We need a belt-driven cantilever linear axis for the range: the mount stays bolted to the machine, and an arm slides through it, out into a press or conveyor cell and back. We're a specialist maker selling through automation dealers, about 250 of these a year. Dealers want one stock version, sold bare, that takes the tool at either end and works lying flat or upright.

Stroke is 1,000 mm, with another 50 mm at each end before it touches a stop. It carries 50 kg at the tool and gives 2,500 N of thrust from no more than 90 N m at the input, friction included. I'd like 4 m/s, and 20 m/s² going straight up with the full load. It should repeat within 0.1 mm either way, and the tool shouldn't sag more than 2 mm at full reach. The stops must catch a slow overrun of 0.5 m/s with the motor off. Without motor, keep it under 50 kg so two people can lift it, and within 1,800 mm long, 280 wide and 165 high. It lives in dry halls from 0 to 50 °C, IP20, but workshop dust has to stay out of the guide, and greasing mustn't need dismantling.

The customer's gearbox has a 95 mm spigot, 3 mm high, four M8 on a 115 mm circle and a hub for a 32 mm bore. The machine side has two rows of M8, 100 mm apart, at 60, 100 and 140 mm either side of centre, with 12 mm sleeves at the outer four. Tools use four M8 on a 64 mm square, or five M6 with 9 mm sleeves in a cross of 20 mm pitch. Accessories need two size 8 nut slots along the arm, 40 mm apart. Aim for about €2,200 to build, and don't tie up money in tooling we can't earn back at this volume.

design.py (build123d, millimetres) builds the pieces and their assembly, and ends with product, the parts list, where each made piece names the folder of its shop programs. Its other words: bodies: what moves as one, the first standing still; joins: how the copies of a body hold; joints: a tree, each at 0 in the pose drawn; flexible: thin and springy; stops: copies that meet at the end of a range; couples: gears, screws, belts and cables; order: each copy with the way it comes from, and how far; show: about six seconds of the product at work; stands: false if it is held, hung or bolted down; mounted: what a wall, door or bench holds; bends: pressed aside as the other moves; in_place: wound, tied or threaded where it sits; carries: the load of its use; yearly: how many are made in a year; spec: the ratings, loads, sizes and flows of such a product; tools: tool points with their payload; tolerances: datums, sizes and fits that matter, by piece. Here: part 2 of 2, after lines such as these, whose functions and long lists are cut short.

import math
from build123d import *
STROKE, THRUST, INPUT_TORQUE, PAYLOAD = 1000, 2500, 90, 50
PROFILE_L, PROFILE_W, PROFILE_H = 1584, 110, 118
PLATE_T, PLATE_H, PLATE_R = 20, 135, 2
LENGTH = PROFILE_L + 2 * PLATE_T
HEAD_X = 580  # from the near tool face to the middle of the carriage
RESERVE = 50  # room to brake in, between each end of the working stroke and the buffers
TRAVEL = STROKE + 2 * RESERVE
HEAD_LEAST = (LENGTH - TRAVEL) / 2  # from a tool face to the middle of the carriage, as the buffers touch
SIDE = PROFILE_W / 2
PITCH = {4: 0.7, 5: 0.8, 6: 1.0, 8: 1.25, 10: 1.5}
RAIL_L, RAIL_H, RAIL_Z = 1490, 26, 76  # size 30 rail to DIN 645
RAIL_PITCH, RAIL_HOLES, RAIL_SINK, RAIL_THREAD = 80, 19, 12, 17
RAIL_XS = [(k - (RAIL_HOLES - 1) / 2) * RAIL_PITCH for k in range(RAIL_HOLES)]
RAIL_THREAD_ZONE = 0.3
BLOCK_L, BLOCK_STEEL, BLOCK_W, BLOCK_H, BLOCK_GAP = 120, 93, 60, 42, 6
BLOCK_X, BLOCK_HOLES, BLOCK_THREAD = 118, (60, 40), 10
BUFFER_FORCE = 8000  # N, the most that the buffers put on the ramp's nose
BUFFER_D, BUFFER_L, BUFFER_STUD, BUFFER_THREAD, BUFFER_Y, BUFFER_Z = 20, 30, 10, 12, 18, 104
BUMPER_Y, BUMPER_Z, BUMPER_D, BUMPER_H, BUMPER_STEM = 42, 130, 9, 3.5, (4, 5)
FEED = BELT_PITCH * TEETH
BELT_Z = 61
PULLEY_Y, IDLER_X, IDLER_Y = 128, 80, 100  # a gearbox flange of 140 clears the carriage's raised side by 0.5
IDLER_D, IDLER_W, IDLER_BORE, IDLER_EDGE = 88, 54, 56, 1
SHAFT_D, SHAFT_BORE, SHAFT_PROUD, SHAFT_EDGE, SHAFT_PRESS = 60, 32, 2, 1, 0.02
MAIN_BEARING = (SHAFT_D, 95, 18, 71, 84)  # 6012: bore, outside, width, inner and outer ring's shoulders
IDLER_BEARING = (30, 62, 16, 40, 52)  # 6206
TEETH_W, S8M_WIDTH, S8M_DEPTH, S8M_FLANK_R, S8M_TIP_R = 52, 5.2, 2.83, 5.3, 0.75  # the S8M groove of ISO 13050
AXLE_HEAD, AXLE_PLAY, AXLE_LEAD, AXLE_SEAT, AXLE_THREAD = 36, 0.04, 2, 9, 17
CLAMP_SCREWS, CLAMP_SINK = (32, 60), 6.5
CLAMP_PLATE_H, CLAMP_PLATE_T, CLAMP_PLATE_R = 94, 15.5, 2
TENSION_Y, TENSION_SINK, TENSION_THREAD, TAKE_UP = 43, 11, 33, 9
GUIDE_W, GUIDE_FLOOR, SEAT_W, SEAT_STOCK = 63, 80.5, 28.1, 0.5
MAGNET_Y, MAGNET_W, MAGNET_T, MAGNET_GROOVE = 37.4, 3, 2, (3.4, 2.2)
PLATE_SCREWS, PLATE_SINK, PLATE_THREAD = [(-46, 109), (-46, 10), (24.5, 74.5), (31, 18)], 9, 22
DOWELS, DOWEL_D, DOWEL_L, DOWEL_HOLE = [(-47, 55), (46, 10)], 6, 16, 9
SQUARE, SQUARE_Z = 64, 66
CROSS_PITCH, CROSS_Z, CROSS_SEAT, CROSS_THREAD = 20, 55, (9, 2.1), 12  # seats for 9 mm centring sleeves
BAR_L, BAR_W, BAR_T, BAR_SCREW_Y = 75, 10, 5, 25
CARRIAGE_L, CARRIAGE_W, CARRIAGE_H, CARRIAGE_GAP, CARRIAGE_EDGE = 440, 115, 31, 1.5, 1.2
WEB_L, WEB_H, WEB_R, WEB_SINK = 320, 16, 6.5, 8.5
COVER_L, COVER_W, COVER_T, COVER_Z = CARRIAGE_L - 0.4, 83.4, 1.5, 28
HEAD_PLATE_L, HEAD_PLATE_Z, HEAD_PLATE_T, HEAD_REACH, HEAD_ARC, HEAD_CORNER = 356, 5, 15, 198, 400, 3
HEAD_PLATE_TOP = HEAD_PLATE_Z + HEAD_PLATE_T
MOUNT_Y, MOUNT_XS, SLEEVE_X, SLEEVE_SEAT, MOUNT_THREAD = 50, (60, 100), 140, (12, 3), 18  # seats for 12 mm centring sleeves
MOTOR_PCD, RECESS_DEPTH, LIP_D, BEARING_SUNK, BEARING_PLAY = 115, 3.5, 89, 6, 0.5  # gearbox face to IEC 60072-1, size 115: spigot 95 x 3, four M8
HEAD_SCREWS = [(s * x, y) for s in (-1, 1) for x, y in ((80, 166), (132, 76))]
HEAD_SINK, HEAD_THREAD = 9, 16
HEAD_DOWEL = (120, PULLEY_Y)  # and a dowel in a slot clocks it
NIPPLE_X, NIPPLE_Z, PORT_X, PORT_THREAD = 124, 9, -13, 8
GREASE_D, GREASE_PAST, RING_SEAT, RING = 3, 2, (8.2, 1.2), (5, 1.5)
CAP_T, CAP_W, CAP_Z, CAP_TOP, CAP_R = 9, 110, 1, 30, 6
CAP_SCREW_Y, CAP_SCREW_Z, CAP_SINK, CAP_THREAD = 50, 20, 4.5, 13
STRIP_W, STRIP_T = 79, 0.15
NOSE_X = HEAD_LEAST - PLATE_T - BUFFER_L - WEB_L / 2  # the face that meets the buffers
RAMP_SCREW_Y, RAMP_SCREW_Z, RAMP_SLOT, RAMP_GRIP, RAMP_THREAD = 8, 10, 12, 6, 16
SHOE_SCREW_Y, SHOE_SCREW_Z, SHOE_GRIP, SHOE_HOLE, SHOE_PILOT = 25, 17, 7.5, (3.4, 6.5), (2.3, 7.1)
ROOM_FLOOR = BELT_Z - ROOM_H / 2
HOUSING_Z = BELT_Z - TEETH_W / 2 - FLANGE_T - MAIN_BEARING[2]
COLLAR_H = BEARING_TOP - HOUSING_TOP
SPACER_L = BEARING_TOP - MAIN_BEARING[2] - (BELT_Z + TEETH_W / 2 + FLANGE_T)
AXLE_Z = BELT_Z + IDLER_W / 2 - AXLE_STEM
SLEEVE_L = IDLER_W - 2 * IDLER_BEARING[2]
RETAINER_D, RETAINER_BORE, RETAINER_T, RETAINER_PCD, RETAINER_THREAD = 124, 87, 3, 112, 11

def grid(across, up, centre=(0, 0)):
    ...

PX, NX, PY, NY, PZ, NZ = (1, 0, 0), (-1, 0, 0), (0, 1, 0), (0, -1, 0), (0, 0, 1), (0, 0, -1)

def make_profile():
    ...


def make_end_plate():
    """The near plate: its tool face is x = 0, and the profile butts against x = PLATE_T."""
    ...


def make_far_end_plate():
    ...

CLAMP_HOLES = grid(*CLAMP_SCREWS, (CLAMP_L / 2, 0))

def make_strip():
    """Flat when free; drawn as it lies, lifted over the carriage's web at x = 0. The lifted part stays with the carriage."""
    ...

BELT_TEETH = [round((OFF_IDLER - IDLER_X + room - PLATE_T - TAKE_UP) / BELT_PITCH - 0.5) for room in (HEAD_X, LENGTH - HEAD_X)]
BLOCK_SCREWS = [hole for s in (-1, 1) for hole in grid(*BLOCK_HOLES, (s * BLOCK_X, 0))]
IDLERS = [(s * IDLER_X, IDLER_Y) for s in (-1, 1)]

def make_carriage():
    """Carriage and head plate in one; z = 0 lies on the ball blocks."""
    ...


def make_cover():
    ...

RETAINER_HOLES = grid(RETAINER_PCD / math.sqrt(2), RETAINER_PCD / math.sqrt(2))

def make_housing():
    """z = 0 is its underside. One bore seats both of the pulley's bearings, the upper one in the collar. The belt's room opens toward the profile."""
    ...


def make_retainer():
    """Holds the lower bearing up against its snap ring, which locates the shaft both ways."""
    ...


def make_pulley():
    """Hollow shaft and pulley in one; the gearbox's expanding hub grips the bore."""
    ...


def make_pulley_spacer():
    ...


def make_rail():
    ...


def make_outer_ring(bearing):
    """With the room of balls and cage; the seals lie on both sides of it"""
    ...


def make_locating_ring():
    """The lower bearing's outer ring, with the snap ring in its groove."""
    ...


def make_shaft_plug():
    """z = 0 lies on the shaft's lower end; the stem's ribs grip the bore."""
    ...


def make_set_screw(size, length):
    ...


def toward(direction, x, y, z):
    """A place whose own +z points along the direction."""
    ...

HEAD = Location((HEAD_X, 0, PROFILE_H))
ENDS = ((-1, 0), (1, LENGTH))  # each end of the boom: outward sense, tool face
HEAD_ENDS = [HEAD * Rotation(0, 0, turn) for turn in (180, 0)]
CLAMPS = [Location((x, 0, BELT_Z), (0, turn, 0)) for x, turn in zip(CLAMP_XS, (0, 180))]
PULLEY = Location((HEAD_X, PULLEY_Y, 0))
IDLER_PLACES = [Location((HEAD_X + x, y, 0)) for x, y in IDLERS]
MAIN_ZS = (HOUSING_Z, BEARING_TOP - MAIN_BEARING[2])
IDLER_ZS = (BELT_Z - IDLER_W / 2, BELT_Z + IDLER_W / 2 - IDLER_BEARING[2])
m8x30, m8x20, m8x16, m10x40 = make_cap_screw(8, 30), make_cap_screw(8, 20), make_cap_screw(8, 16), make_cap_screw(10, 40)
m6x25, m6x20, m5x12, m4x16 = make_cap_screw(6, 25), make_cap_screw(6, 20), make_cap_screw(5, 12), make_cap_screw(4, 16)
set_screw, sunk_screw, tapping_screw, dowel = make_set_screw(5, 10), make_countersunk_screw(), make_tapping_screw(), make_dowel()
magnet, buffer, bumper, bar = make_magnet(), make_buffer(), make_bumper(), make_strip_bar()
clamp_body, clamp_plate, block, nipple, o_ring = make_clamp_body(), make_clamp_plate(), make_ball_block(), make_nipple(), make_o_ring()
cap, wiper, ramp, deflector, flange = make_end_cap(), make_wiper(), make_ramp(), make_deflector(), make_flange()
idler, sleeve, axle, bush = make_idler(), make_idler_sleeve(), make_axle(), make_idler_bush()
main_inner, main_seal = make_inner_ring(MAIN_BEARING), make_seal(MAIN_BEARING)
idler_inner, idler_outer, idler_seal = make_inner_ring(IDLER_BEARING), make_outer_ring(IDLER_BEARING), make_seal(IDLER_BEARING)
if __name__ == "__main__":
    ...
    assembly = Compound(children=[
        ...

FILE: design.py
        HEAD * make_strip(),  # Cover strip-1
        HEAD * make_carriage(),  # Carriage-1
        *[place * Location((BLOCK_X, 0, RAIL_Z - PROFILE_H)) * block for place in HEAD_ENDS],  # Ball block
        *[HEAD * Location((x, y, WEB_H - WEB_SINK)) * m8x16 for x, y in BLOCK_SCREWS],  # Block screw
        *[place * Location((NIPPLE_X, 0, RING_SEAT[1] / 2)) * o_ring for place in HEAD_ENDS],  # Grease seal
        *[HEAD * toward(NY, s * NIPPLE_X, -CARRIAGE_W / 2, NIPPLE_Z) * nipple for s in (-1, 1)],  # Grease nipple
        HEAD * Location((PORT_X, MOUNT_Y, CARRIAGE_H - 0.5)) * make_set_screw(6, 6),  # Port plug-1
        HEAD * toward(NY, PORT_X, 0.5 - CARRIAGE_W / 2, NIPPLE_Z) * make_set_screw(5, 6),  # Air plug-1
        HEAD * Location((0, 0, COVER_Z)) * make_cover(),  # Cover-1
        *[place * Location((WEB_L / 2, 0, 0)) * ramp for place in HEAD_ENDS],  # Strip ramp
        *[place * toward(PX, WEB_L / 2 + RAMP_GRIP, s * RAMP_SCREW_Y, RAMP_SCREW_Z) * m6x20 for place in HEAD_ENDS for s in (-1, 1)],  # Ramp screw
        *[place * Location((CARRIAGE_L / 2, 0, 0)) * cap for place in HEAD_ENDS],  # End cap
        *[place * toward(PX, CARRIAGE_L / 2 + CAP_T - CAP_SINK, s * CAP_SCREW_Y, CAP_SCREW_Z) * m4x16 for place in HEAD_ENDS for s in (-1, 1)],  # Cap screw
        *[place * Location((CARRIAGE_L / 2, 0, 0)) * deflector for place in HEAD_ENDS],  # Strip deflector
        *[place * toward(NX, CARRIAGE_L / 2 - SHOE_GRIP, s * SHOE_SCREW_Y, SHOE_SCREW_Z) * tapping_screw for place in HEAD_ENDS for s in (-1, 1)],  # Deflector screw
        *[place * Location((CARRIAGE_L / 2, 0, STRIP_T)) * Plane.YZ.location * wiper for place in HEAD_ENDS],  # Wiper
        Location((HEAD_X, 0, HOUSING_Z)) * make_housing(),  # Drive housing-1
        *[HEAD * Location((x, y, HEAD_PLATE_TOP - HEAD_SINK)) * m8x20 for x, y in HEAD_SCREWS],  # Housing screw
        HEAD * Location((*HEAD_DOWEL, HEAD_PLATE_Z - DOWEL_L / 2)) * dowel,  # Head dowel-1
        PULLEY * Location((0, 0, HOUSING_Z - RETAINER_T)) * make_retainer(),  # Bearing retainer-1
        *[PULLEY * toward(NZ, x, y, HOUSING_Z - RETAINER_T) * m5x12 for x, y in RETAINER_HOLES],  # Retainer screw
        PULLEY * Location((0, 0, HOUSING_Z - SHAFT_PROUD), (0, 0, 90)) * make_pulley(),  # Pulley-1
        PULLEY * Location((0, 0, HOUSING_Z - SHAFT_PROUD)) * make_shaft_plug(),  # Shaft plug-1
        *[PULLEY * toward((0, 0, s), 0, 0, BELT_Z + s * TEETH_W / 2) * flange for s in (-1, 1)],  # Pulley flange
        PULLEY * Location((0, 0, MAIN_ZS[1] - SPACER_L)) * make_pulley_spacer(),  # Pulley spacer-1
        PULLEY * Location((0, 0, MAIN_ZS[0])) * main_inner,  # Locating bearing inner ring-1
        PULLEY * Location((0, 0, MAIN_ZS[0])) * make_locating_ring(),  # Locating bearing outer ring-1
        *[PULLEY * Location((0, 0, MAIN_ZS[0] + up)) * main_seal for up in (0.5, MAIN_BEARING[2] - 1.5)],  # Locating bearing seal
        PULLEY * Location((0, 0, MAIN_ZS[1])) * main_inner,  # Pulley bearing inner ring-1
        PULLEY * Location((0, 0, MAIN_ZS[1])) * make_outer_ring(MAIN_BEARING),  # Pulley bearing outer ring-1
        *[PULLEY * Location((0, 0, MAIN_ZS[1] + up)) * main_seal for up in (0.5, MAIN_BEARING[2] - 1.5)],  # Pulley bearing seal
        *[place * Location((0, 0, IDLER_ZS[0])) * idler for place in IDLER_PLACES],  # Idler
        *[place * Location((0, 0, z)) * idler_inner for place in IDLER_PLACES for z in IDLER_ZS],  # Idler bearing inner ring
        *[place * Location((0, 0, z)) * idler_outer for place in IDLER_PLACES for z in IDLER_ZS],  # Idler bearing outer ring
        *[place * Location((0, 0, z + up)) * idler_seal for place in IDLER_PLACES for z in IDLER_ZS for up in (0.5, IDLER_BEARING[2] - 1.5)],  # Idler bearing seal
        *[place * Location((0, 0, BELT_Z - SLEEVE_L / 2)) * sleeve for place in IDLER_PLACES],  # Idler sleeve
        *[place * Location((0, 0, ROOM_FLOOR - AXLE_SEAT)) * bush for place in IDLER_PLACES],  # Idler bush
        *[place * Location((0, 0, AXLE_Z)) * axle for place in IDLER_PLACES],  # Idler axle
        *[place * toward(NZ, 0, 0, HOUSING_Z + 0.14) * sunk_screw for place in IDLER_PLACES],  # Axle screw
        Location((LENGTH / 2, 0, 0)) * make_profile(),  # Profile-1
        Location((LENGTH / 2, 0, RAIL_Z)) * make_rail(),  # Rail-1
        *[Location((LENGTH / 2 + x, 0, RAIL_Z + RAIL_H - RAIL_SINK)) * m8x30 for x in RAIL_XS],  # Rail screw
        *[Location((LENGTH / 2, s * MAGNET_Y, PROFILE_H - MAGNET_GROOVE[1])) * magnet for s in (-1, 1)],  # Magnetic strip
        Location((0, 0, 0)) * make_end_plate(),  # Near end plate-1
        Location((LENGTH, 0, 0)) * make_far_end_plate(),  # Far end plate-1
        *[toward((s, 0, 0), face - s * PLATE_SINK, y, z) * m8x30 for s, face in ENDS for y, z in PLATE_SCREWS],  # End plate screw
        *[toward((s, 0, 0), face - s * (PLATE_T + DOWEL_L / 2), y, z) * dowel for s, face in ENDS for y, z in DOWELS],  # Dowel
        *[toward((-s, 0, 0), face - s * PLATE_T, k * BUMPER_Y, BUMPER_Z) * bumper for s, face in ENDS for k in (-1, 1)],  # Bumper
        *[toward((-s, 0, 0), face - s * PLATE_T, k * BUFFER_Y, BUFFER_Z) * buffer for s, face in ENDS for k in (-1, 1)],  # Buffer
        *[place * clamp_body for place in CLAMPS],  # Belt clamp
        *[place * clamp_plate for place in CLAMPS],  # Belt clamp plate
        *[place * toward(PY, x, SIDE + CLAMP_PLATE_T - CLAMP_SINK, z) * m6x25 for place in CLAMPS for x, z in CLAMP_HOLES],  # Clamp screw
        *[toward((s, 0, 0), face - s * TENSION_SINK, TENSION_Y, BELT_Z) * m10x40 for s, face in ENDS],  # Tension screw
        *[Location((face - s * (PLATE_T - BAR_W / 2), 0, PROFILE_H + STRIP_T)) * bar for s, face in ENDS],  # Strip clamp bar
        *[Location((face - s * (PLATE_T - BAR_W / 2), k * BAR_SCREW_Y, PROFILE_H + STRIP_T + BAR_T + 10)) * set_screw for s, face in ENDS for k in (-1, 1)],  # Strip screw
    ])


# ================================================================ product
def copies(name, *numbers):
    return [f"{name}-{n}" for n in numbers]


def every(name, count):
    return copies(name, *range(1, count + 1))


def made(folder, material, finish):
    return {"folder": folder, "material": material, "finish": finish}


def bought(name, finish, material, grams, **more):
    return {"bought": name, "finish": finish, "material": material, "grams": grams, **more}


def screw(name):
    return {"bought": name, "finish": ZINC}


def stud(size, length, pitch=None):
    return [{"male": True, "d": size, "pitch": pitch or PITCH[size], "from": [0, 0, 0], "to": [0, 0, -length]}]


def put(names, way=PZ, travel=60, **more):
    return {"put": [names] if isinstance(names, str) else names, "from": list(way), "travel": travel, **more}


def bearing(kind, n):
    return [f"{kind} bearing inner ring-{n}", f"{kind} bearing outer ring-{n}", *copies(f"{kind} bearing seal", 2 * n - 1, 2 * n)]


def at_both_ends(name, each=1, travel=60):
    """Copies that go on along the boom: the first half from the near end, the rest from the far end."""
    names = every(name, 2 * each)
    return [put(names[:each], NX, travel), put(names[each:], PX, travel)]


def end_cap_steps(n, out):
    inward = [-v for v in out]
    steps = [{"put": [f"End cap-{n}"]}, put(f"Wiper-{n}", inward, 10), put(f"Strip deflector-{n}", inward, 30), put(copies("Deflector screw", 2 * n - 1, 2 * n), inward, 40)]
    return [{"group": f"end cap {n}", "steps": steps}, put(f"@end cap {n}", out, 40)]


def idler_group(n):
    steps = [{"put": [f"Idler-{n}"]}, put(bearing("Idler", 2 * n - 1), NZ, 20), put(f"Idler sleeve-{n}"), put(bearing("Idler", 2 * n), PZ, 20)]
    return {"group": f"idler {n}", "steps": steps}


ANODISED, STEEL, ZINC = "anodised aluminium", "steel", "zinc steel"
MAIN_NAME, IDLER_NAME = "ball bearing 6012-2RS C3, 60 x 95 x 18", "ball bearing 6206-2RS C4, 30 x 62 x 16"
LOCATING_NAME = "ball bearing 6012-2RS NR C3 with snap ring, 60 x 95 x 18"
GUIDE_NAME = f"recirculating ball linear guide, size 30: coated rail {RAIL_L} long, two long blocks of C 47 kN, greased from the top"
BELT_NAME = f"open toothed belt S8M-50, glass cords, {sum(BELT_TEETH) + 1} teeth"
BLOCK_THREADS = [{"male": False, "d": 8, "pitch": PITCH[8], "from": [x, y, BLOCK_H], "to": [x, y, BLOCK_H - BLOCK_THREAD]} for x, y in grid(*BLOCK_HOLES)]
SHAFT_RINGS = ["Locating bearing inner ring-1", "Pulley bearing inner ring-1"]
IN_STROKE = (HEAD_X - LENGTH + HEAD_LEAST, HEAD_X - HEAD_LEAST)
IN_TURNS = [-mm * 360 / FEED for mm in reversed(IN_STROKE)]
RESERVE_TURN = RESERVE * 360 / FEED

product = {
    "name": "Cantilever axis with toothed belt, size 110, stroke 1000",
    "yearly": 250,
    "pieces": {
        "Carriage": made("carriage", "aluminium 6061-T6", ANODISED),
        "Cover": made("cover", "aluminium 5052-H32", "#383838 paint"),
        "Strip ramp": made("strip_ramp", "aluminium 6061-T6", "dark grey anodised aluminium"),
        "Strip deflector": made("strip_deflector", "PA6", "black plastic"),
        "End cap": made("end_cap", "PA6", "#e2e3e4 plastic"),
        "Wiper": made("wiper", "felt", "dark grey felt"),
        "Drive housing": made("drive_housing", "aluminium 6061-T6", ANODISED),
        "Bearing retainer": made("bearing_retainer", "stainless steel 304", "stainless steel"),
        "Pulley": made("pulley", "stainless steel 303", "stainless steel"),
        "Pulley flange": made("pulley_flange", "free-cutting steel 11SMnPb30", ZINC),
        "Pulley spacer": made("pulley_spacer", "free-cutting steel 11SMnPb30", ZINC),
        "Idler": made("idler", "aluminium 6061-T6", ANODISED),
        "Idler sleeve": made("idler_sleeve", "free-cutting steel 11SMnPb30", ZINC),
        "Idler bush": made("idler_bush", "free-cutting steel 11SMnPb30", ZINC),
        "Idler axle": made("idler_axle", "free-cutting steel 11SMnPb30", ZINC),
        "Profile": made("profile", "aluminium 6063-T6", ANODISED),
        "Near end plate": made("near_end_plate", "aluminium 6061-T6", ANODISED),
        "Far end plate": made("far_end_plate", "aluminium 6061-T6", ANODISED),
        "Belt clamp": made("belt_clamp", "aluminium 6061-T6", ANODISED),
        "Belt clamp plate": made("belt_clamp_plate", "aluminium 6061-T6", ANODISED),
        "Cover strip": {**made("cover_strip", "stainless spring steel 301", "stainless steel"), "flexible": True},
        "Strip clamp bar": made("strip_clamp_bar", "aluminium 6063-T6", ANODISED),
        "Rail": bought(GUIDE_NAME, STEEL, "bearing steel 100Cr6", 6650),
        "Ball block": bought(GUIDE_NAME, STEEL, "bearing steel 100Cr6", 1030, threads=BLOCK_THREADS),
        "Belt": bought(BELT_NAME, "black rubber", "rubber CR", 410),
        "Belt loop": bought(BELT_NAME, "black rubber", "rubber CR", 95),
        "Pulley bearing inner ring": bought(MAIN_NAME, STEEL, "bearing steel 100Cr6", 140),
        "Pulley bearing outer ring": bought(MAIN_NAME, STEEL, "bearing steel 100Cr6", 270),
        "Pulley bearing seal": bought(MAIN_NAME, "dark grey rubber", "rubber NBR", 5),
        "Locating bearing inner ring": bought(LOCATING_NAME, STEEL, "bearing steel 100Cr6", 140),
        "Locating bearing outer ring": bought(LOCATING_NAME, STEEL, "bearing steel 100Cr6", 295),
        "Locating bearing seal": bought(LOCATING_NAME, "dark grey rubber", "rubber NBR", 5),
        "Idler bearing inner ring": bought(IDLER_NAME, STEEL, "bearing steel 100Cr6", 60),
        "Idler bearing outer ring": bought(IDLER_NAME, STEEL, "bearing steel 100Cr6", 136),
        "Idler bearing seal": bought(IDLER_NAME, "dark grey rubber", "rubber NBR", 2),
        "Magnetic strip": bought("flexible magnetic strip 3 x 2, self-adhesive", "dark grey rubber", "rubber", 33),
        "Buffer": bought("polyurethane buffer 20 x 30 with stud M6 x 10, 90 Shore A", "black rubber", "TPU", 17, threads=stud(6, BUFFER_STUD)),
        "Bumper": bought("push-in rubber bumper 9 x 3.5", "black rubber", "rubber CR", 0.4),
        "Shaft plug": bought("ribbed tube plug for 32 mm inside diameter, head 38 x 3", "black plastic", "PA6", 6),
        "Grease nipple": bought("grease nipple DIN 3405 A M6", "stainless steel", "stainless steel 303", 2, threads=stud(6, 6)),
        "Grease seal": {"bought": "ORING 5x1.5"},
        "Port plug": screw("ISO4026 M6x6"),
        "Air plug": screw("ISO4026 M5x6"),
        "Block screw": screw("ISO4762 M8x16"),
        "Ramp screw": screw("ISO4762 M6x20"),
        "Cap screw": screw("ISO4762 M4x16"),
        "Deflector screw": bought("thread-forming screw for plastics 3 x 14, pan head, blunt end", ZINC, "bolt steel 23MnB4", 0.8, threads=stud(3, 14, -1.1)),
        "Housing screw": screw("ISO4762 M8x20"),
        "Retainer screw": screw("ISO4762 M5x12"),
        "Axle screw": screw("ISO10642 M8x25"),
        "Rail screw": screw("ISO4762 M8x30"),
        "End plate screw": screw("ISO4762 M8x30"),
        "Dowel": {"bought": "ISO2338 6x16"},
        "Head dowel": {"bought": "ISO2338 6x16"},
        "Clamp screw": screw("ISO4762 M6x25"),
        "Tension screw": bought("socket cap screw ISO 4762 M10 x 40, polyamide locking patch DIN 267-28", ZINC, "bolt steel 23MnB4", 33, threads=stud(10, 40)),
        "Strip screw": screw("ISO4026 M5x10"),
    },
    "bodies": {
        "head": ["Carriage-1"],
        # Only the strip's flat lengths travel with the boom; its lifted part stays in the carriage as the strip feeds through
        "boom": ["Profile-1", "Rail-1", "Near end plate-1", "Far end plate-1", "Belt-1", "Cover strip-1", *every("Rail screw", RAIL_HOLES),
                 *[c for name in ("Magnetic strip", "Belt clamp", "Belt clamp plate", "Tension screw", "Strip clamp bar") for c in every(name, 2)],
                 *[c for name in ("Buffer", "Dowel", "Bumper", "Strip screw") for c in every(name, 4)], *every("End plate screw", 8), *every("Clamp screw", 8)],
        "pulley": ["Pulley-1", "Pulley spacer-1", "Shaft plug-1", *every("Pulley flange", 2), *SHAFT_RINGS],
        "near idler": ["Idler-1", *copies("Idler bearing outer ring", 1, 2), *copies("Idler bearing seal", 1, 2, 3, 4)],
        "far idler": ["Idler-2", *copies("Idler bearing outer ring", 3, 4), *copies("Idler bearing seal", 5, 6, 7, 8)],
    },
    "joins": [
        *[["Pulley-1", ring, "press"] for ring in SHAFT_RINGS],
        ["Pulley-1", "Shaft plug-1", "press"],
        ["Drive housing-1", "Pulley bearing outer ring-1", "press"],  # a push fit in H7; its own balls hold it up
        *[[f"Idler-{(n + 1) // 2}", f"Idler bearing outer ring-{n}", "press"] for n in range(1, 5)],
        *[["Profile-1", magnet, "glue"] for magnet in every("Magnetic strip", 2)],
        *[[f"{end} end plate-1", f"Bumper-{n}", "press"] for n, end in enumerate(("Near", "Near", "Far", "Far"), 1)],
        *[[f"End cap-{n}", f"Wiper-{n}", "glue"] for n in (1, 2)],
    ],
    "joints": [
        {"name": "stroke", "type": "slide", "on": "head", "moves": "boom", "at": [HEAD_X, 0, RAIL_Z + RAIL_H / 2], "axis": PX, "range": IN_STROKE},
        # The shaft has no stop of its own: the boom's buffers end its turns, through the belt
        {"name": "input", "type": "hinge", "on": "head", "moves": "pulley", "at": [HEAD_X, PULLEY_Y, BELT_Z], "axis": PZ, "range": IN_TURNS},
        *[{"name": f"{end} idler", "type": "hinge", "on": "head", "moves": f"{end} idler", "at": [HEAD_X + x, y, BELT_Z], "axis": PZ} for end, (x, y) in zip(("near", "far"), IDLERS)],
    ],
    "stops": [
        {"joint": "stroke", "at": IN_STROKE[0], "between": ["Buffer-3", "Strip ramp-2"]},
        {"joint": "stroke", "at": IN_STROKE[1], "between": ["Buffer-1", "Strip ramp-1"]},
    ],
    "couples": [
        # The belt is open: the pulley's teeth feed it, and its clamped ends draw the boom
        {"follows": "stroke", "drive": "input", "ratio": -FEED / 360, "between": ["Belt-1", "Pulley-1"], "belt": "Belt loop-1"},
        # The belt's back wraps each idler by 90 degrees and turns it
        *[{"follows": f"{end} idler", "drive": "stroke", "ratio": math.degrees(2 / IDLER_D), "between": [f"Idler-{n}", "Belt-1"], "friction": True} for n, end in enumerate(("near", "far"), 1)],
    ],
    "bends": [["Cover strip-1", guide] for name in ("Strip ramp", "Strip deflector", "Wiper") for guide in every(name, 2)],
    "order": [
        {"put": ["Profile-1"]},
        put("Rail-1"), put(every("Rail screw", RAIL_HOLES), travel=70), put(every("Magnetic strip", 2), travel=10),
        put("Ball block-2", PX, LENGTH - HEAD_X), put("Ball block-1", NX, HEAD_X),
        *at_both_ends("Belt clamp", travel=80),
        {"group": "carriage", "steps": [
            {"put": ["Carriage-1"]}, *at_both_ends("Strip ramp", travel=70), *at_both_ends("Ramp screw", 2, 80),
            put(every("Grease nipple", 2), NY, 15), put("Port plug-1", travel=15), put("Air plug-1", NY, 15), put(every("Grease seal", 2), NZ, 20)]},
        put("@carriage"), put(every("Block screw", 8)),
        idler_group(1), idler_group(2),
        {"group": "pulley", "steps": [
            {"put": ["Pulley-1"]}, put("Pulley flange-2"), put("Pulley spacer-1"), put(bearing("Pulley", 1), PZ, 30),
            put("Pulley flange-1", NZ, 30), put(bearing("Locating", 1), NZ, 30), put("Shaft plug-1", NZ, 20)]},
        # The head is laced on the bench, through its open front and before the idlers are in: the belt's end follows the round
        # wall behind the pulley. The idlers slide in beside its two legs, which are then folded out round them.
        {"group": "drive head", "steps": [
            {"put": ["Drive housing-1"]}, put("Head dowel-1", travel=15), put(every("Idler bush", 2), travel=110),
            put("@pulley", NZ, 130), put("Bearing retainer-1", NZ, 10), put(every("Retainer screw", 4), NZ, 20),
            {"put": ["Belt-1", "Belt loop-1"], "in_place": "threaded"},
            put("@idler 1", NY, 100), put("@idler 2", NY, 100), put(every("Idler axle", 2), travel=110), put(every("Axle screw", 2), NZ, 30)]},
        {"put": ["@drive head"], "path": [[0, 0, -COLLAR_H - SHAFT_PROUD - 1], [0, 150, 0]]}, put(every("Housing screw", 4), travel=40),
        put(every("Belt clamp plate", 2), PY, 20), put(every("Clamp screw", 8), PY, 40),
        *at_both_ends("Dowel", 2, 20),
        *[step for n, end, out, inward in ((1, "Near", NX, PX), (2, "Far", PX, NX)) for step in (
            {"group": f"end plate {n}", "steps": [{"put": [f"{end} end plate-1"]}, *[put(copies(name, 2 * n - 1, 2 * n), inward, 15) for name in ("Bumper", "Buffer")]]},
            put(f"@end plate {n}", out, 45))],
        *at_both_ends("End plate screw", 4, 45), *at_both_ends("Tension screw"),  # with the belt taut, the clamp screws are tightened
        # The strip is laid over the ramps, and its ends are tucked into the windows; the deflectors bend it as the end caps go on.
        put("Cover strip-1"),
        put("Cover-1", NX, CARRIAGE_L + 10),
        *end_cap_steps(1, NX), *end_cap_steps(2, PX), *at_both_ends("Cap screw", 2, 25),
        # The bars slide in on the strip. One end is clamped, the carriage strokes the strip flat, and the other end is clamped.
        put("Strip clamp bar-1", PX, 20), put("Strip clamp bar-2", NX, 20), put(every("Strip screw", 4), travel=20),
    ],
    "show": [{"move": {"input": IN_TURNS[0] + RESERVE_TURN}, "seconds": 1.2}, {"move": {"input": IN_TURNS[1] - RESERVE_TURN}, "seconds": 2.8},
             {"move": {"input": 0}, "seconds": 2}],
    "tolerances": {
        # Datums: the floor of the rail's seat, its flank, and the near end
        "Profile": {"general": "ISO 2768-mK",
                    "datums": [[RAIL_PITCH / 2, 0, RAIL_Z], [0, -SEAT_W / 2, (RAIL_Z + GUIDE_FLOOR) / 2], [-PROFILE_L / 2, 0, RAIL_Z - RAIL_THREAD / 2]],
                    "features": [{"at": [x, 0, RAIL_Z - RAIL_THREAD / 2], "position": RAIL_THREAD_ZONE} for x in RAIL_XS]},
    },
    "stands": False,
    "mounted": ["Carriage-1"],
    "tools": [{"on": "Near end plate-1", "at": [0, 0, CROSS_Z], "payload_kg": PAYLOAD}],
    "carries": [{"on": ["Near end plate-1"], "newtons": PAYLOAD * 9.81}],
    "spec": {
        "grams": 42800,
        "size": [LENGTH, None, None],
        "ip": 20,
        "work": [{"drive": "input", "by": "motor", "out": "stroke", "travel": TRAVEL, "newtons": THRUST, "rated": 1000 * INPUT_TORQUE}],
        "loads": [{"joint": "input", "newton_metres": INPUT_TORQUE}, {"on": "Near end plate-1", "newtons": THRUST, "way": PX, "at": [0, 0, CROSS_Z]},
                  {"on": "Strip ramp-1", "newtons": BUFFER_FORCE, "way": PX, "at": [HEAD_X - WEB_L / 2 - NOSE_X, 0, BUFFER_Z]}],
        "mates": [["Carriage-1", f"PCD {MOTOR_PCD}"], ["Near end plate-1", f"holes {SQUARE}"], ["Far end plate-1", f"holes {SQUARE}"]],
    },
}
